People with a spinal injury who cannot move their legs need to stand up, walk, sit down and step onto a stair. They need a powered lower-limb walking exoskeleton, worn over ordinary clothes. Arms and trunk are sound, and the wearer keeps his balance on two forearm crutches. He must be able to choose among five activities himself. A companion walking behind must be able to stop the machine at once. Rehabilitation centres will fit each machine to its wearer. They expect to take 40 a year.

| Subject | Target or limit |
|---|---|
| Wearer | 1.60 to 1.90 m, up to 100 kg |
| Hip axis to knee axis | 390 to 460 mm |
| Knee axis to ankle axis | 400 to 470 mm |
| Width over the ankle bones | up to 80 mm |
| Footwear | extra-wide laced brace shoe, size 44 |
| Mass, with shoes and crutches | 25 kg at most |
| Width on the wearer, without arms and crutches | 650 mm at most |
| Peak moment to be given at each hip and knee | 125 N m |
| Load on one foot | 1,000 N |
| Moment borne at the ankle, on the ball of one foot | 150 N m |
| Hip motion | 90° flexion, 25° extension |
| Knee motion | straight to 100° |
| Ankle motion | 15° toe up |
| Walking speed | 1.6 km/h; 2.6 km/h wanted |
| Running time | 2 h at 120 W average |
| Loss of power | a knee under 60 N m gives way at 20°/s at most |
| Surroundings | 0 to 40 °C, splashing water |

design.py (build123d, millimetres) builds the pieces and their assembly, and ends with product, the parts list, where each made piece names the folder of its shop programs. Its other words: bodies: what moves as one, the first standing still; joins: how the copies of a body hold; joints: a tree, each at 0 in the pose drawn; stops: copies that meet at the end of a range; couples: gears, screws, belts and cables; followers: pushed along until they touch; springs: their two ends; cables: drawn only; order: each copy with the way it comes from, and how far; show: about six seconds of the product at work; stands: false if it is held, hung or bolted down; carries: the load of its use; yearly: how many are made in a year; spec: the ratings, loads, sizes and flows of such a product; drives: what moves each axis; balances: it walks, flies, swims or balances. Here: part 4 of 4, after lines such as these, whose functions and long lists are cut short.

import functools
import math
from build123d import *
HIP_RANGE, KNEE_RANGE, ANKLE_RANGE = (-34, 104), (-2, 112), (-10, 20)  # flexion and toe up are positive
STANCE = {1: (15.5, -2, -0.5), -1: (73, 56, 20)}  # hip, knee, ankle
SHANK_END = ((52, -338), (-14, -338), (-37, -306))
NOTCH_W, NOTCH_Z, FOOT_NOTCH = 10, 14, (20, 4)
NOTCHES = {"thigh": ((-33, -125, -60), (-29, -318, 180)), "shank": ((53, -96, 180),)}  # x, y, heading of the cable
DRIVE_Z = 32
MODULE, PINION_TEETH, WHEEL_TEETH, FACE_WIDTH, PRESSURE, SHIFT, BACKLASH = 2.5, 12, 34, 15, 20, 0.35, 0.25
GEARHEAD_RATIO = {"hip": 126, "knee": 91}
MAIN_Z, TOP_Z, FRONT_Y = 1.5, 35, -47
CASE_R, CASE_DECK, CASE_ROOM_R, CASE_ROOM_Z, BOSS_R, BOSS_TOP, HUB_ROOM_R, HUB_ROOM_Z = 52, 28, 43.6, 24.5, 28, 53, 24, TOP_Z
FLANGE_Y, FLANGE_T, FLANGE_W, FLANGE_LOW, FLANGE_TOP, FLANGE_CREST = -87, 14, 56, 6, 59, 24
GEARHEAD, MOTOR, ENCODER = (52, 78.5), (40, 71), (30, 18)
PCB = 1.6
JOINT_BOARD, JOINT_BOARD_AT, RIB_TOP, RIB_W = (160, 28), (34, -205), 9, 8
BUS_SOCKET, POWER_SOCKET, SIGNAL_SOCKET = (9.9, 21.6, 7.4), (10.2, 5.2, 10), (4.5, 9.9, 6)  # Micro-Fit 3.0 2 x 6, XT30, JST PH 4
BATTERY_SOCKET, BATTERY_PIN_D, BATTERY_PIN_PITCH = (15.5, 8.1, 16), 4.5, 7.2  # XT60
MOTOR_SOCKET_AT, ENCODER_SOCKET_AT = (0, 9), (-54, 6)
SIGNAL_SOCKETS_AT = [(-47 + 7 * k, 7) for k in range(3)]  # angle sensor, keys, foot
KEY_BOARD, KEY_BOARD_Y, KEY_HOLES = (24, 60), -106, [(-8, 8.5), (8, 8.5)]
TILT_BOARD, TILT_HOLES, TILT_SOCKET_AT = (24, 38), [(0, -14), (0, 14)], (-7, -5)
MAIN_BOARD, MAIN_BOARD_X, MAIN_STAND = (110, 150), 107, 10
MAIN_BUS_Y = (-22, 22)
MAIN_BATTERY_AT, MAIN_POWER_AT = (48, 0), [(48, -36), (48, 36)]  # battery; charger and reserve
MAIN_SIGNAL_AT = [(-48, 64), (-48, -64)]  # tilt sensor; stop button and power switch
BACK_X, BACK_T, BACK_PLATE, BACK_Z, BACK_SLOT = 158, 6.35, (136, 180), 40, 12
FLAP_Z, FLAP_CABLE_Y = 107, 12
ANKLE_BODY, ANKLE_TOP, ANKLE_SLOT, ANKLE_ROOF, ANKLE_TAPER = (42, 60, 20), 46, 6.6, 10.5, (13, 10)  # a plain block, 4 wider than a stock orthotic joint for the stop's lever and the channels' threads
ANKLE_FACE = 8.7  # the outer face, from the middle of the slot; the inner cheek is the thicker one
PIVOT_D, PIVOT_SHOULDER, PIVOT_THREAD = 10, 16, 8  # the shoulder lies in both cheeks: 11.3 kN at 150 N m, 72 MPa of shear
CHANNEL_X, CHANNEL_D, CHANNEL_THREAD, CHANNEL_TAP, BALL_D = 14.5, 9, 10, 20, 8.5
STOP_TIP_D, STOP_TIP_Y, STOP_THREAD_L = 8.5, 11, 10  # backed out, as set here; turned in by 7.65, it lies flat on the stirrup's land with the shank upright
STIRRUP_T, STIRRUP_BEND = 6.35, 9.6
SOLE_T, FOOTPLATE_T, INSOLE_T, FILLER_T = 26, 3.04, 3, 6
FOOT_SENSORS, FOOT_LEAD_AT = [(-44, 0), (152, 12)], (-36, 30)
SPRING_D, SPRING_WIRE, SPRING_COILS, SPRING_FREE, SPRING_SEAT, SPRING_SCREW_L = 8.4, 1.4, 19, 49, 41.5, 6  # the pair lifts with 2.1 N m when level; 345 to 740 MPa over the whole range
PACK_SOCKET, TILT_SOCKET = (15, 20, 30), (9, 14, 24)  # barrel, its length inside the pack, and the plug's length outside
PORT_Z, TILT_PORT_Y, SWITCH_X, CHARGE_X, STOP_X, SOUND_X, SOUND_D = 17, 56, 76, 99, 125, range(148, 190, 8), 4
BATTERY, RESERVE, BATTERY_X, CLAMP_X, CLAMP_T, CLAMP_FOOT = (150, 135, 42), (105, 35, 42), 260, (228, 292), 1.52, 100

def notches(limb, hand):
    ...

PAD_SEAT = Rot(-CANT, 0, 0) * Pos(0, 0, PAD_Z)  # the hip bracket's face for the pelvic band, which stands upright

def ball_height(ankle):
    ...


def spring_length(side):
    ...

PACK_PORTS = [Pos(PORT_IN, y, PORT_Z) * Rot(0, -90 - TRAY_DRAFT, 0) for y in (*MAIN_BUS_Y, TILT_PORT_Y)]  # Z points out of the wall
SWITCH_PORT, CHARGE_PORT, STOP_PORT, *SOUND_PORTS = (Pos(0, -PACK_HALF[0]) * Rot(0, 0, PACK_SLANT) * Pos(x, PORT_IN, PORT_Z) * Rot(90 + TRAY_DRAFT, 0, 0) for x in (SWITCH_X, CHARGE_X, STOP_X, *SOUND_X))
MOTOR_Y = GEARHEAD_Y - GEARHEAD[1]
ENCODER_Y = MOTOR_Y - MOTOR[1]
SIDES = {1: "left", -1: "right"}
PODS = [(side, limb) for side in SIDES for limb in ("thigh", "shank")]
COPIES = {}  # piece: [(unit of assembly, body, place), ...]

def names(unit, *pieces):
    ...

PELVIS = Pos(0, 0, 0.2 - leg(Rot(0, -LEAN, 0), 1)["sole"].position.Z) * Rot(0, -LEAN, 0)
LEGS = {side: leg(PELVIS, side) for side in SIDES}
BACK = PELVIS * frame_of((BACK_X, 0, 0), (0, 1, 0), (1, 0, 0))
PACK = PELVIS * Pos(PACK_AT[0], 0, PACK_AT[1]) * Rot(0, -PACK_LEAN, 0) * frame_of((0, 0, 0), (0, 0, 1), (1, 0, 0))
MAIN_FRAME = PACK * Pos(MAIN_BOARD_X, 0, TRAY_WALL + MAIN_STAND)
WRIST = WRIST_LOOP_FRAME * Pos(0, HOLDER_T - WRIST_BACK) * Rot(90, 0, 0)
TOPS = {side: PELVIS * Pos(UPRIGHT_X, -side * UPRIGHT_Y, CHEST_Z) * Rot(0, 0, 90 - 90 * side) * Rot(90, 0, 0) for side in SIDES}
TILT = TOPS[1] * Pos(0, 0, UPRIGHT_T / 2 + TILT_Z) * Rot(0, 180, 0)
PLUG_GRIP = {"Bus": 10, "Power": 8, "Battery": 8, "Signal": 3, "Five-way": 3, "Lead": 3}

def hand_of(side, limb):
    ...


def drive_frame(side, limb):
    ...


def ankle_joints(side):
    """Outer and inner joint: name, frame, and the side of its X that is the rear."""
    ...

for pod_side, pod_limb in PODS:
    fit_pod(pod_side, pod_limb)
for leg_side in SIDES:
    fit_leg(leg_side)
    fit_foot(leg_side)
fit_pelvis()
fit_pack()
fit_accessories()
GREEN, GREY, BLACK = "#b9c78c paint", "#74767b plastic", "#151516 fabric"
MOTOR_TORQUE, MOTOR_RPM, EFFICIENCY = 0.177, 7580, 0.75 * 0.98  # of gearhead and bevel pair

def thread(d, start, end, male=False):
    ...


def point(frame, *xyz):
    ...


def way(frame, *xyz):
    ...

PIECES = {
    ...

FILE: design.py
    "Signal plug": dict(bought="keyed cable plug JST PH 4", material="PA6", finish="white plastic", grams=0.3),
    "Five-way socket": dict(bought="board socket JST PH 5", material="PA6", finish="white plastic", grams=0.4),
    "Five-way plug": dict(bought="keyed cable plug JST PH 5", material="PA6", finish="white plastic", grams=0.4),
    "Thermal pad": dict(bought="soft self-adhesive silicone thermal pad 34 x 14 x 4.5, 3 W/mK", material="silicone", finish="grey rubber", grams=6),
    "Lead socket": dict(bought="board socket JST SH 4", material="PA6", finish="white plastic", grams=0.2),
    "Lead plug": dict(bought="keyed cable plug JST SH 4", material="PA6", finish="white plastic", grams=0.2),
    "Key switch": dict(bought="sealed key switch 12 x 12 with bezel and round cap, 24 V 50 mA", material="PA6", finish="#303134 plastic", grams=1.2),
    "Key cap": dict(bought="sealed key switch 12 x 12 with bezel and round cap, 24 V 50 mA", material="ABS", finish="#cdd79b plastic", grams=0.6),
    "Cable sleeve": dict(bought="slit square strain-relief sleeve 10 x 14 for 7 mm cable", material="rubber", finish="black rubber", grams=0.7),
    "Cover post": dict(bought="male-female hexagon standoff M4 x 45 + 6, aluminium", material="aluminium", finish="aluminium", grams=5, threads=[thread(4, (0, 0, 0), (0, 0, -6), True), thread(4, (0, 0, 45), (0, 0, 35))]),
    "Board post": dict(bought="hexagon standoff M3 x 10, brass", material="brass", finish="brass", grams=1.6, threads=[thread(3, (0, 0, 0), (0, 0, MAIN_STAND))]),
    "Pivot screw": dict(bought="low-head shoulder screw 10 x 16, M8, hardened and ground", material="steel", finish="blackened steel", grams=13, threads=[thread(PIVOT_THREAD, (0, 0, ANKLE_FACE - PIVOT_SHOULDER), (0, 0, ANKLE_FACE - ANKLE_BODY[2]), True)]),
    "Stop screw": dict(bought="orthotic stop screw M10 x 1 with a flat 8.5 mm pin, hardened", material="steel", finish="steel", grams=16.5, threads=[thread(CHANNEL_THREAD, (0, 0, 0), (0, 0, -STOP_THREAD_L), True)]),
    "Force sensor": dict(bought="force-sensing resistor 18 mm", material="PET", finish="#c9a227 plastic", grams=0.3),
    "Buckle socket": dict(bought="quick-release belt buckle for 50 mm webbing", material="pom", finish="black plastic", grams=12),
    "Buckle plug": dict(bought="quick-release belt buckle for 50 mm webbing", material="pom", finish="black plastic", grams=11),
    "Zip": dict(bought="coil zip 1300 mm with piped tapes", material="fabric", finish="#4a4b4c fabric", grams=40),
    "Tray piping": dict(bought="coil zip 1300 mm with piped tapes", material="fabric", finish="#d8d8d4 fabric", grams=12),
    "Shell piping": dict(bought="coil zip 1300 mm with piped tapes", material="fabric", finish="#d8d8d4 fabric", grams=12),
    "Battery": dict(bought="lithium-ion battery 7S4P 25.9 V 12 Ah, 40 A, of 18650 cells of 3 Ah, with protection, thermistor and thermal cutoff", material="PVC", finish="#2a5db0 plastic", grams=1500),
    "Reserve battery": dict(bought="lithium-polymer battery 7S 25.9 V 1.8 Ah, 45 A, with protection and thermistor", material="PVC", finish="#8a8d92 plastic", grams=290),
    "Pack socket": dict(bought="snap-in round panel socket for a 15 mm hole, 8 poles of 10 A, with its lead", material="PA6-GF30", finish="black plastic", grams=9),
    "Pack plug": dict(bought="keyed push-pull cable plug 14 mm, 8 poles of 10 A, with cable collet", material="PA6-GF30", finish="black plastic", grams=12),
    "Tilt socket": dict(bought="snap-in round panel socket for a 9 mm hole, 4 poles of 2 A, with its lead", material="PA6-GF30", finish="black plastic", grams=3),
    "Tilt plug": dict(bought="keyed push-pull cable plug 8 mm, 4 poles of 2 A, with cable collet", material="PA6-GF30", finish="black plastic", grams=4),
    "Power switch": dict(bought="snap-in latching push switch 12 mm, flat, 1 NO, 36 V 2 A", material="PA6", finish="black plastic", grams=7),
    "Charger socket": dict(bought="snap-in DC panel socket 5.5 x 2.1, 30 V 4 A", material="PA6", finish="black plastic", grams=3),
    "Stop button": dict(bought="snap-in latching stop button 12 mm, 1 NC, 36 V 2 A", material="PA6", finish="red plastic", grams=8),
    "Left shoe": dict(bought="laced extra-wide brace shoe with a soft collar, size 44, left", material="leather", finish="#19191a leather", grams=170),
    "Left sole": dict(bought="laced extra-wide brace shoe with a soft collar, size 44, left", material="rubber", finish="black rubber", grams=250),
    "Left insole": dict(bought="laced extra-wide brace shoe with a soft collar, size 44, left", material="foam", finish=BLACK, grams=20),
    "Right shoe": dict(bought="laced extra-wide brace shoe with a soft collar, size 44, right", material="leather", finish="#19191a leather", grams=170),
    "Right sole": dict(bought="laced extra-wide brace shoe with a soft collar, size 44, right", material="rubber", finish="black rubber", grams=250),
    "Right insole": dict(bought="laced extra-wide brace shoe with a soft collar, size 44, right", material="foam", finish=BLACK, grams=20),
    "Crutch tip": dict(bought="telescopic forearm crutch, 130 kg", material="rubber", finish="#77787b rubber", grams=60),
    "Crutch leg": dict(bought="telescopic forearm crutch, 130 kg", material="aluminium", finish="aluminium", grams=90),
    "Crutch tube": dict(bought="telescopic forearm crutch, 130 kg", material="aluminium", finish="aluminium", grams=135),
    "Crutch handle": dict(bought="telescopic forearm crutch, 130 kg", material="PP", finish="#6b6d70 plastic", grams=160),
    "Crutch arm": dict(bought="telescopic forearm crutch, 130 kg", material="aluminium", finish="aluminium", grams=55),
    "Crutch cuff": dict(bought="telescopic forearm crutch, 130 kg", material="PP", finish="#6b6d70 plastic", grams=90),
}
BODIES = {"pelvis": []}
for piece_name, copies in COPIES.items():
    for number, (_, body_name, _) in enumerate(copies, 1):
        BODIES.setdefault(body_name, []).append(f"{piece_name}-{number}")
JOINS, JOINTS, COUPLES, DRIVES, STOPS, FOLLOWERS, SPRINGS, CABLES, ORDER = ([] for _ in range(9))


def join(how, these, those):
    """Each of these to its own one of those, or all to the only one."""
    JOINS.extend([a, those[k if len(those) > 1 else 0], how] for k, a in enumerate(these))


def step(copies, frame=None, *moves):
    """From the frame's direction by so far, or along several moves from the place outward."""
    if not moves:
        return {"put": copies}
    if len(moves) > 1:
        return {"put": copies, "path": [way(frame, *move) for move in moves]}
    return {"put": copies, "from": list(Vector(*way(frame, *moves[0])).normalized()), "travel": Vector(*moves[0]).length}


def threaded(copies):
    return {"put": copies, "in_place": "threaded"}


def group(name, *steps):
    ORDER.append({"group": name, "steps": [s for s in steps if s["put"]]})
    return [f"@{name}"]


def up(distance):
    return 0, 0, distance


def build_pod(side, limb):
    unit, hand, pod = f"{SIDES[side]} {limb}", hand_of(side, limb), LEGS[side][limb]
    word = "hip" if limb == "thigh" else "knee"
    joint, above, drive = f"{SIDES[side]} {word}", LEGS[side][word], drive_frame(side, limb)
    of = functools.partial(names, unit)
    gearhead, gearhead_shaft, stator, rotor, encoder = (of(f"{word} {part}".capitalize()) for part in ("gearhead", "gearhead shaft", "motor", "motor rotor", "motor encoder"))
    plate, cover_name, link = of(f"{unit} plate".capitalize()), of(f"{unit} cover".capitalize()), of("Hip bracket", f"{SIDES[side]} knee slider".capitalize())
    limits, angle = HIP_RANGE if limb == "thigh" else KNEE_RANGE, STANCE[side][limb == "shank"]
    JOINTS.append({"name": joint, "type": "hinge", "on": "pelvis" if limb == "thigh" else f"{SIDES[side]} thigh", "moves": unit, "at": point(pod, 0, 0, MAIN_Z), "axis": way(pod, 0, 0, hand), "range": [a - angle for a in limits]})
    for part, y in (("pinion", FRONT_Y), ("rotor", MOTOR_Y)):
        JOINTS.append({"name": f"{joint} {part}", "type": "hinge", "on": unit, "moves": f"{joint} {part}", "at": point(drive, 0, 0, y), "axis": way(drive, 0, 0, hand)})
    COUPLES.append({"follows": f"{joint} pinion", "drive": joint, "ratio": WHEEL_TEETH / PINION_TEETH, "between": of("Pinion", "Bevel wheel")})
    COUPLES.append({"follows": f"{joint} rotor", "drive": f"{joint} pinion", "ratio": GEARHEAD_RATIO[word], "between": rotor + gearhead_shaft, "unit": True})
    if limb == "shank":
        STOPS.append({"joint": joint, "at": limits[0] - angle, "between": of("Stop pin") + link})
    ratio = GEARHEAD_RATIO[word] * WHEEL_TEETH / PINION_TEETH  # the peak is the gearhead's 45 N m, at 16 A in a hip and 22 A in a knee; the speed is without load
    DRIVES.append({"joint": joint, "by": stator + rotor, "rated": int(MOTOR_TORQUE * ratio * EFFICIENCY), "peak": 125, "speed": int(6 * MOTOR_RPM / ratio), "brake": False})

    join("press", of("Stop pin", "Case dowel", "Main bearing outer"), plate)
    join("glue", of("Cable sleeve"), plate)  # clipped round the finished harness and laid in its open notch on silicone, which peels out
    join("press", of("Stop buffer"), of("Stop pin"))
    join("press", of("Main bearing inner", "Top bearing inner", "Output dowel", "Wheel key", "Bevel wheel"), of("Output shaft"))
    join("glue", of("Magnet holder", "Magnet"), of("Output shaft", "Magnet holder"))
    join("press", of("Pinion bearing outer"), of("Gear case"))
    join("glue", of("Top bearing outer"), of("Gear case"))  # a sliding fit, on medium retaining compound that a puller parts
    join("press", of("Pinion bearing inner"), of("Pinion"))
    join("press", of("Pinion key"), gearhead_shaft)
    join("glue", gearhead_shaft, of("Pinion"))  # retaining compound, good for 80 N m, takes the reversals off the key; it lets go at 200 C
    join("solder", of("Bus socket", "Power socket", "Five-way socket", "Signal socket"), of("Joint board"))
    join("glue", of("Thermal pad"), plate)  # by its own adhesive face
    join("solder", of("Lead socket"), of("Angle board", "Key board"))
    join("solder", of("Key switch"), of("Key board"))
    join("glue", of("Cover block"), cover_name)
    join("press", of("Cover insert"), of("Cover block"))  # knurled, and melted in
    for kind in PLUG_GRIP:
        join("press", of(f"{kind} plug"), of(f"{kind} socket"))  # held by its latch or its contacts, and pulled by hand

    outer, inner, keys, leads = of("Pinion bearing outer"), of("Pinion bearing inner"), list(zip(of("Key switch"), of("Key cap"))), of("Lead socket")
    key_way = COPIES["Pinion key"][PODS.index((side, limb))][2]
    shaft = group(f"{joint} shaft", step(of("Output shaft")), step(of("Output dowel"), above, up(-14)), step(of("Wheel shim")[:1], above, up(40)), step(of("Wheel key"), above, (20, 0, 0)), step(of("Bevel wheel"), above, up(40)), step(of("Wheel shim")[1:], above, up(20)),
                  step(of("Wheel circlip"), above, up(20)), step(of("Top bearing outer", "Top bearing inner"), above, up(18)), step(of("Magnet holder"), above, up(8)), step(of("Magnet"), above, up(5)))
    pinion = group(f"{joint} pinion shaft", step(of("Pinion")), step(of("Pinion shim"), drive, up(-46)), step([outer[0], inner[0]], drive, up(-46)), step(of("Pinion spacer", "Cup spacer"), drive, up(-32)),
                   step([outer[1], inner[1]], drive, up(-24)), step(of("Pinion nut"), drive, up(-9)))  # the nut draws shim, cones and spacer tight, with 25 N m and thread locker
    motor = group(f"{joint} motor", step(gearhead + gearhead_shaft + stator + rotor + encoder), step(of("Pinion key"), key_way, up(25)), step(of("Motor flange"), drive, up(32)), step(of("Gearhead screw"), drive, up(32)))
    gearbox = group(f"{joint} drive", step(of("Gear case")), step(pinion, drive, up(-62)), step(motor, drive, up(-24)), step(of("Flange screw"), drive, up(-26)))
    board = group(f"{joint} board", step(of("Joint board")), step(of("Bus socket", "Power socket", "Five-way socket", "Signal socket"), pod, up(12)))
    sensor = group(f"{joint} angle sensor", step(of("Angle board")), step(leads[:1], pod, up(5)))
    keypad = group(f"{joint} keys", step(of("Key board")), step(leads[1:], pod, up(5)), *[step(list(key), pod, up(12)) for key in keys])
    lid = group(f"{unit} lid", step(of("Cover block")), step(of("Cover insert"), pod, up(-10)), step(cover_name, pod, up(42)))
    return group(
        f"{unit} pod", step(plate), step(of("Stop pin"), pod, up(-10)), step(of("Stop buffer"), pod, up(-8)), step(of("Main bearing outer", "Main bearing inner"), pod, up(22)), step(of("Case dowel"), pod, up(12)),
        step(shaft, pod, up(34)), step(of("Thermal pad"), pod, up(50)), step(board, pod, up(50)), step(of("Joint board screw"), pod, up(56)), step(gearbox, pod, up(46)), step(of("Case screw"), pod, up(46)),
        step(sensor, pod, up(10)), step(keypad, pod, up(6)), step(of("Sensor board screw"), pod, up(24)), step(of("Cable sleeve"), pod, up(64)), step(of("Bus plug"), pod, (0, -8 if limb == "thigh" else 8, 0), (4 * hand, 0, 0), up(62)),
        step(of("Power plug", "Five-way plug", "Signal plug"), pod, up(60)), step(of("Lead plug"), pod, (0, -5, 0), up(20)), step(of("Cover post"), pod, up(68)), step(lid, pod, up(68)), step(of("Cover screw"), pod, up(22)), step(of("Block screw"), pod, up(-14)),
        step(of("Strap eye"), pod, up(-10)), step(of("Eye screw"), pod, up(-12)), step(link, above, up(-22)), step(of("Output screw"), above, up(-22)))


def build_foot(side):
    name, links = SIDES[side], LEGS[side]
    foot, sole, ankle = f"{name} foot", links["sole"], STANCE[side][2]
    of = functools.partial(names, foot)
    stirrup_name, plate, spring_name = of(f"{name} stirrup".capitalize()), of(f"{name} footplate".capitalize()), f"{name} toe spring".capitalize()
    JOINTS.append({"name": f"{name} ankle", "type": "hinge", "on": f"{name} shank", "moves": foot, "at": point(links["ankle"]), "axis": way(links["ankle"], 0, 0, -side), "range": [a - ankle for a in ANKLE_RANGE], "holds_by": "load"})  # the floor turns it against the toe springs
    join("glue", of("Force sensor", "Toe filler"), plate)
    join("glue", of("Cuff liner"), of("Calf cuff"))
    join("glue", of("Ankle strap"), of("Calf cuff"))  # hook and loop tape
    steps = [step(stirrup_name), step(plate, sole, up(90)), step(of("Foot screw"), sole, up(90)), step(of("Toe filler"), sole, up(-10)), step(of("Force sensor"), sole, up(90))]
    late = []
    for unit, joint, rear in ankle_joints(side):
        here, x, ball = functools.partial(names, unit), rear * CHANNEL_X, ball_height(ankle)
        JOINTS.append({"name": f"{unit} ball", "type": "slide", "on": f"{name} shank", "moves": f"{unit} ball", "at": point(joint, x, ball), "axis": way(joint, 0, 1, 0), "range": [ball_height(a) - ball for a in ANKLE_RANGE[::-1]]})
        FOLLOWERS.append({"joint": f"{unit} ball", "between": here("Ankle ball") + stirrup_name, "toward": -1})
        SPRINGS.append({"copy": here(spring_name)[0], "from": [f"{unit} ball", point(joint, x, SPRING_SEAT - spring_length(side))], "to": [f"{name} shank", point(joint, x, SPRING_SEAT)]})
        join("glue", here("Ankle slider", "Inner bar"), here("Ankle joint", "Inner ankle joint"))  # retaining compound fills the seat's play, so that the neck doesn't fret
        steps += [step(here("Ankle joint", "Inner ankle joint"), joint, (0, 28, 0)), step(here("Pivot screw"), joint, up(24)), *[step(here(piece), joint, (0, 54, 0)) for piece in ("Ankle ball", spring_name, "Spring screw", "Stop screw")],
                  step(here("Ankle slider", "Inner bar"), joint, up(16)), step(here("Bar screw"), joint, up(22))]
        late += [step(here(piece), joint, up(-12), (0, 170, 0)) for piece in ("Cuff lock washer", "Cuff screw")]
    for limit in ANKLE_RANGE:
        STOPS.append({"joint": f"{name} ankle", "at": limit - ankle, "between": stirrup_name + names(f"{name} outer ankle", "Ankle joint")})
    return group(f"{name} ankle and foot", *steps, step(of("Calf cuff"), links["ankle"], (side * 60, 0, 0)), *late, step(of("Cuff liner"), links["ankle"], (-side * 90, 0, 0)), threaded(of("Ankle strap")))  # the strap is laid round the ankle


def build_leg(side):
    name, links = SIDES[side], LEGS[side]
    thigh, shank, foot = build_pod(side, "thigh"), build_pod(side, "shank"), build_foot(side)
    of = functools.partial(names, f"{name} leg")
    steps = [step(thigh), step(shank, links["knee"], up(-4), (0, -150, 0)), step(of("Knee slider screw"), links["knee"], up(-22)), step(foot, links["shank"], up(-4), (0, -170, 0)), step(of("Ankle slider screw"), links["shank"], up(-20))]
    for strap, link in (("thigh", "thigh"), ("knee", "thigh"), ("calf", "shank")):
        here = functools.partial(names, f"{name} {strap} strap")
        webbing, pad = here(f"{strap} strap".capitalize()), here(f"{strap} pad".capitalize())
        join("glue", webbing, here("Strap holder"))  # the slots bear the load, and hook and loop tape keeps it from creeping
        join("sew", pad, webbing)
        join("glue", here("Holder pad"), here("Strap holder"))  # hook and loop tape
        steps += [step(here("Strap holder"), links[link], up(-40)), step(here("Holder screw"), links[link], up(-40)), threaded(webbing), step(here("Holder pad"), links[link], up(-25)), threaded(pad)]  # the pad is sewn on once the strap is through
    return group(f"{name} leg", *steps)


def build_pack():
    of = functools.partial(names, "pack")
    join("solder", of("Bus socket", "Power socket", "Battery socket", "Five-way socket", "Signal socket"), of("Main board"))
    for kind in (*PLUG_GRIP, "Pack", "Tilt"):
        join("press", of(f"{kind} plug"), of(f"{kind} socket"))  # held by its latch or its contacts, and pulled by hand
    join("snap", of("Pack socket", "Tilt socket", "Power switch", "Charger socket", "Stop button"), of("Pack tray"))
    join("glue", of("Battery pad"), of("Battery clamp"))
    join("glue", of("Battery", "Reserve battery"), of("Pack tray"))  # hook and loop tape, under the clamps
    join("sew", of("Pack tray", "Pack shell"), of("Zip"))
    join("sew", of("Pack handle"), of("Pack tray"))  # stitched round its rivets
    join("sew", of("Shoulder tape"), of("Shoulder strap"))  # through a sewn-on ladder lock, whose free end is the tail
    join("sew", of("Shoulder tape", "Tape tail"), of("Sternum strap"))  # its right end opens, with hook and loop tape
    board = group("main board", step(of("Main board")), step(of("Bus socket", "Power socket", "Battery socket", "Five-way socket", "Signal socket"), PACK, up(12)))
    ports = [step([copy], PACK * port, up(26)) for copy, port in zip(of("Pack socket", "Tilt socket", "Power switch", "Charger socket", "Stop button"), (*PACK_PORTS, SWITCH_PORT, CHARGE_PORT, STOP_PORT))]
    return group(
        "backpack", step(of("Pack tray")), step(of("Pack handle"), PACK, up(-30)), step(of("Shoulder strap"), PACK, up(-60)), step(of("Shoulder tape"), PACK, up(-60)), step(of("Handle rivet", "Shoulder rivet", "Tape rivet"), PACK, up(55)),
        step(of("Sternum strap"), PACK, up(-40)), step(of("Tape tail"), PACK, up(-40)), *ports, step(of("Board post"), PACK, up(45)), step(of("Post screw"), PACK, up(-12)), step(board, PACK, up(40)), step(of("Main board screw"), PACK, up(40)),
        step(of("Battery"), PACK, up(45)), step(of("Reserve battery"), PACK, up(45)), step(of("Battery pad"), PACK, up(10)), step(of("Battery clamp"), PACK, up(50)), step(of("Clamp screw"), PACK, up(-12)), step(of("Clamp nut"), PACK, up(50)),
        step(of("Bus plug"), PACK, (-10, 0, 0), up(40)), step(of("Power plug", "Battery plug", "Five-way plug", "Signal plug"), PACK, up(40)), step(of("Pack plug", "Tilt plug"), PACK * PACK_PORTS[0], up(14)), step(of("Pack shell"), PACK, up(20)), {"put": of("Zip", "Tray piping", "Shell piping"), "in_place": "wound"})  # sewn on round the rims


def build_all():
    back, wrist, left = (functools.partial(names, unit) for unit in ("back", "wrist", "left hip"))
    join("glue", back("Back pad"), back("Back plate"))
    join("solder", left("Lead socket"), left("Tilt board"))
    join("press", left("Lead plug"), left("Lead socket"))  # held by its contacts, and pulled by hand
    join("solder", wrist("Key switch"), wrist("Wrist board"))
    join("glue", wrist("Wrist strap"), wrist("Wrist back"))  # hook and loop tape, which peels off to change the cell
    arms = [group(f"{name} band", step(names(f"{name} hip", f"{name} pelvic arm".capitalize())), step(names(f"{name} hip", "Band dowel"), LEGS[side]["hip"] * PAD_SEAT, up(24))) for side, name in SIDES.items()]
    steps = [step(back("Back plate")), *[step(arm, PELVIS, (20, 0, 0)) for arm in arms], step(back("Back washer"), BACK, up(-10)), step(back("Back screw"), BACK, up(-26)), step(back("Back nut"), BACK, up(12)), step(back("Back pad"), BACK, up(-20)),
             *[step(back(piece), BACK, up(30)) for piece in ("Cable flap", "Flap screw")]]
    tilt = group("tilt sensor", step(left("Tilt board")), step(left("Lead socket"), TILT, up(5)), step(left("Lead plug"), TILT, (-8, 0, 0)))
    for side, name in SIDES.items():
        of, seat, top = functools.partial(names, f"{name} hip"), LEGS[side]["hip"] * PAD_SEAT, TOPS[side]
        join("press", of("Band dowel"), of(f"{name} pelvic arm".capitalize()))
        join("press", of("Fitting insert"), of("Top fitting"))  # knurled, and melted in
        fitting = group(f"{name} top fitting", step(of("Top fitting")), step(of("Fitting insert"), top, up(-10)), step(tilt if side > 0 else [], top, up(-12)), step(of("Tilt board screw"), top, up(-16)))
        steps += [step(build_leg(side), seat, up(-12), (0, -170, 0)), step(of(f"{name} upright".capitalize()), seat, up(20)), step(of("Clamp plate"), seat, up(10)), step(of("Band screw"), seat, up(32)),
                  step(of(f"{name} hip cap".capitalize()), seat, up(30)), step(of("Cap screw"), seat, up(34)), step(fitting, top, up(20))]
        for belt, frame in (("chest", top), ("waist", LEGS[side]["hip"])):
            steps += [step(names(f"{name} {belt}", "Strap holder"), frame, up(-30)), step(names(f"{name} {belt}", "Fitting screw", "Holder screw"), frame, up(-30))]
            join("glue", names(belt, f"{belt} strap".capitalize()), names(f"{name} {belt}", "Strap holder"))  # through the slots, on hook and loop tape
        steps.append({"put": names(f"{name} foot", f"{name} shoe".capitalize(), f"{name} sole".capitalize(), f"{name} insole".capitalize()), "in_place": "opened"})  # the shoe is unlaced, and the footplate slips under its insole
    for belt in ("chest", "waist"):
        join("sew", names(belt, "Buckle socket", "Buckle plug"), names(belt, f"{belt} strap".capitalize()))  # the plug has a ladder lock for the wearer's girth
        steps += [threaded(names(belt, f"{belt} strap".capitalize())), step(names(belt, "Buckle socket", "Buckle plug"), PELVIS, (-15, 0, 0))]
        for side, name in SIDES.items():
            join("glue", names(f"{name} {belt}", "Holder pad"), names(f"{name} {belt}", "Strap holder"))  # hook and loop tape
            steps.append(step(names(f"{name} {belt}", "Holder pad"), TOPS[side], up(-40)))
    steps.append(step(build_pack(), PELVIS, up(260)))
    keys = group("wrist keys", step(wrist("Wrist board")), *[step(list(key), WRIST, up(12)) for key in zip(wrist("Key switch"), wrist("Key cap"))])
    selector = group("wrist selector", step(wrist("Wrist case")), step(keys, WRIST, up(-16)), step(wrist("Wrist back"), WRIST, up(-10)), step(wrist("Wrist screw"), WRIST, up(-16)), step(wrist("Wrist strap"), WRIST, up(-10)))
    steps.append(step(selector, WRIST, up(60)))
    for side, name in SIDES.items():
        steps.append(step(names(f"{name} crutch", *[piece for piece in COPIES if piece.startswith("Crutch")]), Pos(), (0, -side * 150, 0)))
    ORDER.extend(steps)


build_all()

# Rails. Battery, 25.9 V, 40 A, through an XT60, a 40 A fuse and four MOSFETs side by side that let the motors feed back; the reserve, through a 30 A fuse and MOSFETs back to back, takes over when it fails.
#   From either battery, through a diode each, a 1 A fuse and the power switch: the main board's logic (3.3 V, 0.3 A), and the coils of the drive relays K1 and K2 (72 mA and a transistor each),
#   in series with the stop button. The reserve alone starts the machine, and the processor reads the voltage of both.
#   A drive rail a leg, behind its relay and a 20 A fuse, 25.9 V: 125 N m in hip and knee at 45 degrees a second draw 20 A, and faster the controller keeps to that.
#   Three cores each way, beside the CAN pair, go through the pack's socket into one harness a leg, spliced at the thigh's plug and ending at the shank's; at each board they fan out to five pins each way.
# Each joint board: a synchronous bridge of four 2 milliohm MOSFETs with shunts for its motor (22 A, power lead, XT30); two more short the motor without supply, on a fault, and above 30 V
#   on the rail, so that braking energy that no battery takes goes into the winding; shorted, a knee sinks at 13 degrees a second under 60 N m, and 26 under 125.
#   The bridge's heat goes through a thermal pad into the side plate.
#   An amplifier on each shunt reads the current both ways, and trips the bridge by itself at 17 A in a hip and 23 A in a knee.
#   12 V for the gates, and 5 V and 3.3 V for the motor's encoder, the angle board, the key board and, in a shank, the foot's two force sensors (a signal lead each).
# The charger (29.4 V, 2 A, constant current and voltage) is a mains unit of its own; it feeds both batteries, each with its protection board, through the charging socket, a 3 A fuse and two diodes.
# The tilt board, the stop button and the power switch have their leads to the main board. The wrist selector runs on a coin cell and talks by radio.


def stop(body, frame, xyz, heading=None):
    return [body, point(frame, *xyz), heading and way(frame, *heading)]


def cable(d, *stops):
    for before, here, after in zip(stops, stops[1:], stops[2:]):
        here[2] = here[2] or list((Vector(here[1]) - Vector(before[1])).normalized() + (Vector(after[1]) - Vector(here[1])).normalized())
    CABLES.append({"d": d, "finish": "black rubber", "through": [[body, spot, list(Vector(heading).normalized())] for body, spot, heading in stops]})


def pod_stops(side, limb, *rows):
    """Rows of x, y, z and perhaps a heading, as in a pod whose flush side is +X."""
    hand = hand_of(side, limb)
    return [stop(f"{SIDES[side]} {limb}", LEGS[side][limb], (hand * x, y, z), heading and (hand * heading[0], *heading[1:]) or None) for x, y, z, *heading in rows]


def sleeve_stops(side, limb, number):
    hand = hand_of(side, limb)
    return [stop(f"{SIDES[side]} {limb}", LEGS[side][limb] * notches(limb, hand)[number], (x, 0, 0), (1, 0, 0)) for x in (-7, 7)]

def wire_pod(side, limb):
    hand, route = hand_of(side, limb), functools.partial(pod_stops, side, limb)
    board_x, board_y, board_z = *JOINT_BOARD_AT, RIB_TOP + PCB
    power = (board_x + MOTOR_SOCKET_AT[1], board_y, board_z + POWER_SOCKET[2] + PLUG_GRIP["Power"], 0, 0, -1)
    encoder, angle, keys, foot = ((board_x + y, board_y - hand * x, board_z + SIGNAL_SOCKET[2] + PLUG_GRIP["Signal"], 0, 0, -1) for x, y in (ENCODER_SOCKET_AT, *SIGNAL_SOCKETS_AT))
    cable(4, *route((MOTOR[0] / 2, ENCODER_Y + 6, DRIVE_Z + 2, 1, 0, 0.2), (41, -222, 44, 0.2, 1, 0.1), power))
    cable(2.5, *route((ENCODER[0] / 2, ENCODER_Y - 9, DRIVE_Z, 1, 0, 0), *([(30, -242, 33, 0, 1, 0), (35, encoder[1] - 16, 33, 0.2, 1, 0)] if hand > 0 else []), encoder))
    cable(2.5, *route((0, -12, BOSS_TOP + 2 * PCB, 0, -1, 0), (10, -21, 54.7, 1, -0.2, 0), (27, -30, 54.6, 0.6, -1, -0.1), (29, -56, 49, 0, -1, -0.2), (30.5, -84, 45), (36, angle[1] + 16, 35, 0.2, -1, -0.2), angle))
    cable(2.5, *route((0, KEY_BOARD_Y - 32, FLANGE_TOP + 2 * PCB, 0, -1, 0), (15, -154, 57.5, 1, -0.5, -0.5), (32, -162, 44), *([] if hand > 0 else [(33, keys[1] + 18, 37, 0.2, -1, -0.2)]), keys))
    if limb == "shank":
        sole, body, top = LEGS[side]["sole"], f"{SIDES[side]} foot", SOLE_T + STIRRUP_T + FOOTPLATE_T + 0.4
        shoe = lambda x, y, z, *heading: stop(body, sole, (x, side * y, z), heading and (heading[0], side * heading[1], heading[2]) or None)
        (heel_x, heel_y), (toe_x, toe_y), (lead_x, lead_y) = *FOOT_SENSORS, FOOT_LEAD_AT
        # The lead goes down behind the outer stirrup leg and ends beside the footplate; only the sensors' film tails lie under the foot.
        over = (37, foot[1] - 20, 36, 0, -1, 0) if hand > 0 else (43, foot[1] - 16, 42, 0, -1, 0)
        bight = [(38, -270, 41, -0.4, -1, 0), (18, -281, 44, -1, 0, 0), (-8, -276, 43, -1, 0, -0.1), (-22, -290, 40, 0, -1, -0.2), (-8, -304, 36, 1, 0, -0.3), (8, -304, 29, 1, -0.2, -0.4)]  # slack that pays out through the notch, up to the longest shank
        cable(3, *route((*foot[:3], 0, 0, 1), over, *bight, (FOOT_NOTCH[0], SHANK_END[0][1] + 8, 17, 0, -1, 0), (FOOT_NOTCH[0], SHANK_END[0][1] - 2, 17, 0, -1, 0), (30, -378, 6)),
              shoe(lead_x - 2, 48, 92), shoe(lead_x, 36, 56), shoe(lead_x, lead_y, top, 0, -1, -0.6))
        cable(0.3, shoe(heel_x, heel_y + 9, top - 0.2, 0, 1, 0), shoe(lead_x, lead_y, top - 0.2, 0, 1, 0))
        cable(0.3, shoe(toe_x - 9, toe_y, top - 0.2, -1, 0, 0), shoe(-14, 18, top - 0.2, -1, 0, 0), shoe(lead_x, lead_y, top - 0.2, -0.6, 1, 0))


def wire_leg(side):
    thigh, shank = (functools.partial(pod_stops, side, limb) for limb in ("thigh", "shank"))
    plug_x, plug_z, reach = JOINT_BOARD_AT[0], RIB_TOP + PCB + 3.8, JOINT_BOARD[0] / 2 + PLUG_GRIP["Bus"]
    pelvis = lambda x, y, z, *heading: stop("pelvis", PELVIS, (x, -side * y, z), heading or None)
    flap_x, port = BACK_X + BACK_T + 6, PACK * PACK_PORTS[side > 0]
    loop = [(188, 18, -4), (180, 54, -42), (170, 100, -10), (158, 144, 16), (130, 186, 36), (94, 200, 36), (72, 200, 4)]  # slack for the hip's flexion and the pack's rise, then under the band
    round_head = [(-70, 18, -4)] if side < 0 else []
    cable(7, stop("pelvis", MAIN_FRAME, (-MAIN_BOARD[0] / 2 - PLUG_GRIP["Bus"], MAIN_BUS_Y[side > 0], PCB + 3.8), (-1, 0, 0)), stop("pelvis", port, (0, 0, -PACK_SOCKET[1]), (0, 0, 1)))
    cable(7, stop("pelvis", port, (0, 0, PACK_SOCKET[2]), (0, 0, 1)), pelvis(flap_x, FLAP_CABLE_Y + 4, FLAP_Z + 22), pelvis(flap_x + 8, FLAP_CABLE_Y, FLAP_Z - 22), pelvis(189, FLAP_CABLE_Y, 50),
          *[pelvis(*spot) for spot in loop], *thigh(*round_head, (-56, -50, -6, 0.4, -1, 0), (-52, -90, 11)), *sleeve_stops(side, "thigh", 0),
          *thigh((-24, -156, 11.5, 0, -1, 0), (-22, -290, 17, 0, -1, 0.2), (-13.5, -312, 21.5, 1, -1, 0.2), (9, -322, 23, 1, 0, 0), (29.5, -314, 19, 1, 1, -0.35), (plug_x + 3.7, JOINT_BOARD_AT[1] - reach, plug_z, 0, 1, 0)))
    bow = (-72, -420, 76) if side > 0 else (-150, -335, 70)  # the knee's loop hangs free, 290 long: enough for the longest thigh
    cable(7, *thigh((plug_x - 3.7, JOINT_BOARD_AT[1] - reach, plug_z, 0, -1, 0), (23.6, -311.3, plug_z, -1, -1, 0), (7, NOTCHES["thigh"][1][1], 14.7, -1, 0, 0)), *sleeve_stops(side, "thigh", 1),
          *thigh((-62, -329, 26), bow), *shank((82, -82, 28)), *sleeve_stops(side, "shank", 0), *shank((plug_x - 2, JOINT_BOARD_AT[1] + reach, plug_z, -0.2, -1, 0)))


def wire_pack():
    pack, pelvis = (lambda *row, frame=frame: stop("pelvis", frame, row[:3], row[3:] or None) for frame in (PACK, PELVIS))
    charger, reserve = (stop("pelvis", MAIN_FRAME, (x, y, PCB + POWER_SOCKET[2] + PLUG_GRIP["Power"]), (0, 0, -1)) for x, y in MAIN_POWER_AT)
    battery_plug = stop("pelvis", MAIN_FRAME, (*MAIN_BATTERY_AT, PCB + BATTERY_SOCKET[2] + PLUG_GRIP["Battery"]), (0, 0, -1))
    tilt, button = (stop("pelvis", MAIN_FRAME, (x, y, PCB + SIGNAL_SOCKET[2] + PLUG_GRIP["Signal"]), (0, 0, -1)) for x, y in MAIN_SIGNAL_AT)
    cable(5, pack(BATTERY_X - BATTERY[0] / 2, 0, 40, -0.5, 0, 1), pack(170, 0, 54, -1, 0, 0), battery_plug)
    cable(4, pack(BATTERY_X - RESERVE[0] / 2, BATTERY[1] / 2, 34, -1, 0, 0), pack(170, 44, 50), reserve)
    cable(3, stop("pelvis", PACK * CHARGE_PORT, (0, 0, -14), (0, 0, -1)), pack(136, -62, 50), charger)
    for port, bow in ((STOP_PORT, (86, -80, 40)), (SWITCH_PORT, (68, -90, 36))):
        cable(3, stop("pelvis", PACK * port, (0, 0, -22), (0, 0, -1)), pack(*bow), button)
    cable(3, *[stop("pelvis", TILT, (TILT_SOCKET_AT[0] - x, TILT_SOCKET_AT[1], 2 * PCB), (-1, 0, 0)) for x in (6, 14)], pelvis(86, -190, 285), pelvis(118, -156, 196), pelvis(138, -112, 152), pelvis(154, -76, 141),
          stop("pelvis", PACK * PACK_PORTS[2], (0, 0, TILT_SOCKET[2]), (0, 0, -1)))
    cable(3, stop("pelvis", PACK * PACK_PORTS[2], (0, 0, -TILT_SOCKET[1]), (0, 0, -1)), pack(46, TILT_PORT_Y + 5, 36), tilt)


for leg_side in SIDES:
    wire_leg(leg_side)
    for pod_limb in ("thigh", "shank"):
        wire_pod(leg_side, pod_limb)
wire_pack()


def pose(seconds, left, right):
    return {"move": {f"{SIDES[side]} {joint}": angle - drawn for side, angles in zip(SIDES, (left, right)) for joint, angle, drawn in zip(("hip", "knee", "ankle"), angles, STANCE[side])}, "seconds": seconds}


product = {
    "name": "Walking exoskeleton",
    "yearly": 40,
    "pieces": PIECES,
    "bodies": BODIES,
    "joins": JOINS,
    "joints": JOINTS,
    "stops": STOPS,
    "couples": COUPLES,
    "followers": FOLLOWERS,
    "springs": SPRINGS,
    "drives": DRIVES,
    "cables": CABLES,
    "order": ORDER,
    "balances": True,  # it is the wearer who balances, on his crutches
    "stands": False,
    "show": [
        pose(0.8, (2, 4, 10), (40, 4, 2)), pose(0.7, (22, 62, 18), (17, 0, 0)), pose(0.7, (58, 58, 20), (10, 0, 7)), pose(0.7, (40, 4, 2), (2, 4, 10)),
        pose(0.7, (17, 0, 0), (22, 62, 18)), pose(0.7, (10, 0, 7), (58, 58, 20)), pose(1.1, (14, 0, 2), (98, 96, 20)), pose(0.8, STANCE[1], STANCE[-1])],
    "carries": [{"on": ["Left footplate-1"], "newtons": 1000}],  # a wearer of 100 kg, on one foot
    "spec": {
        "grams": 25000,
        "volts": 25.9, "watts": 120, "run_hours": 2,
        "loads": [*[{"joint": drive["joint"], "newton_metres": drive["peak"]} for drive in DRIVES],
                  *[{"joint": f"{name} ankle", "newton_metres": 150} for name in SIDES.values()]]},  # the wearer on the ball of one foot
}
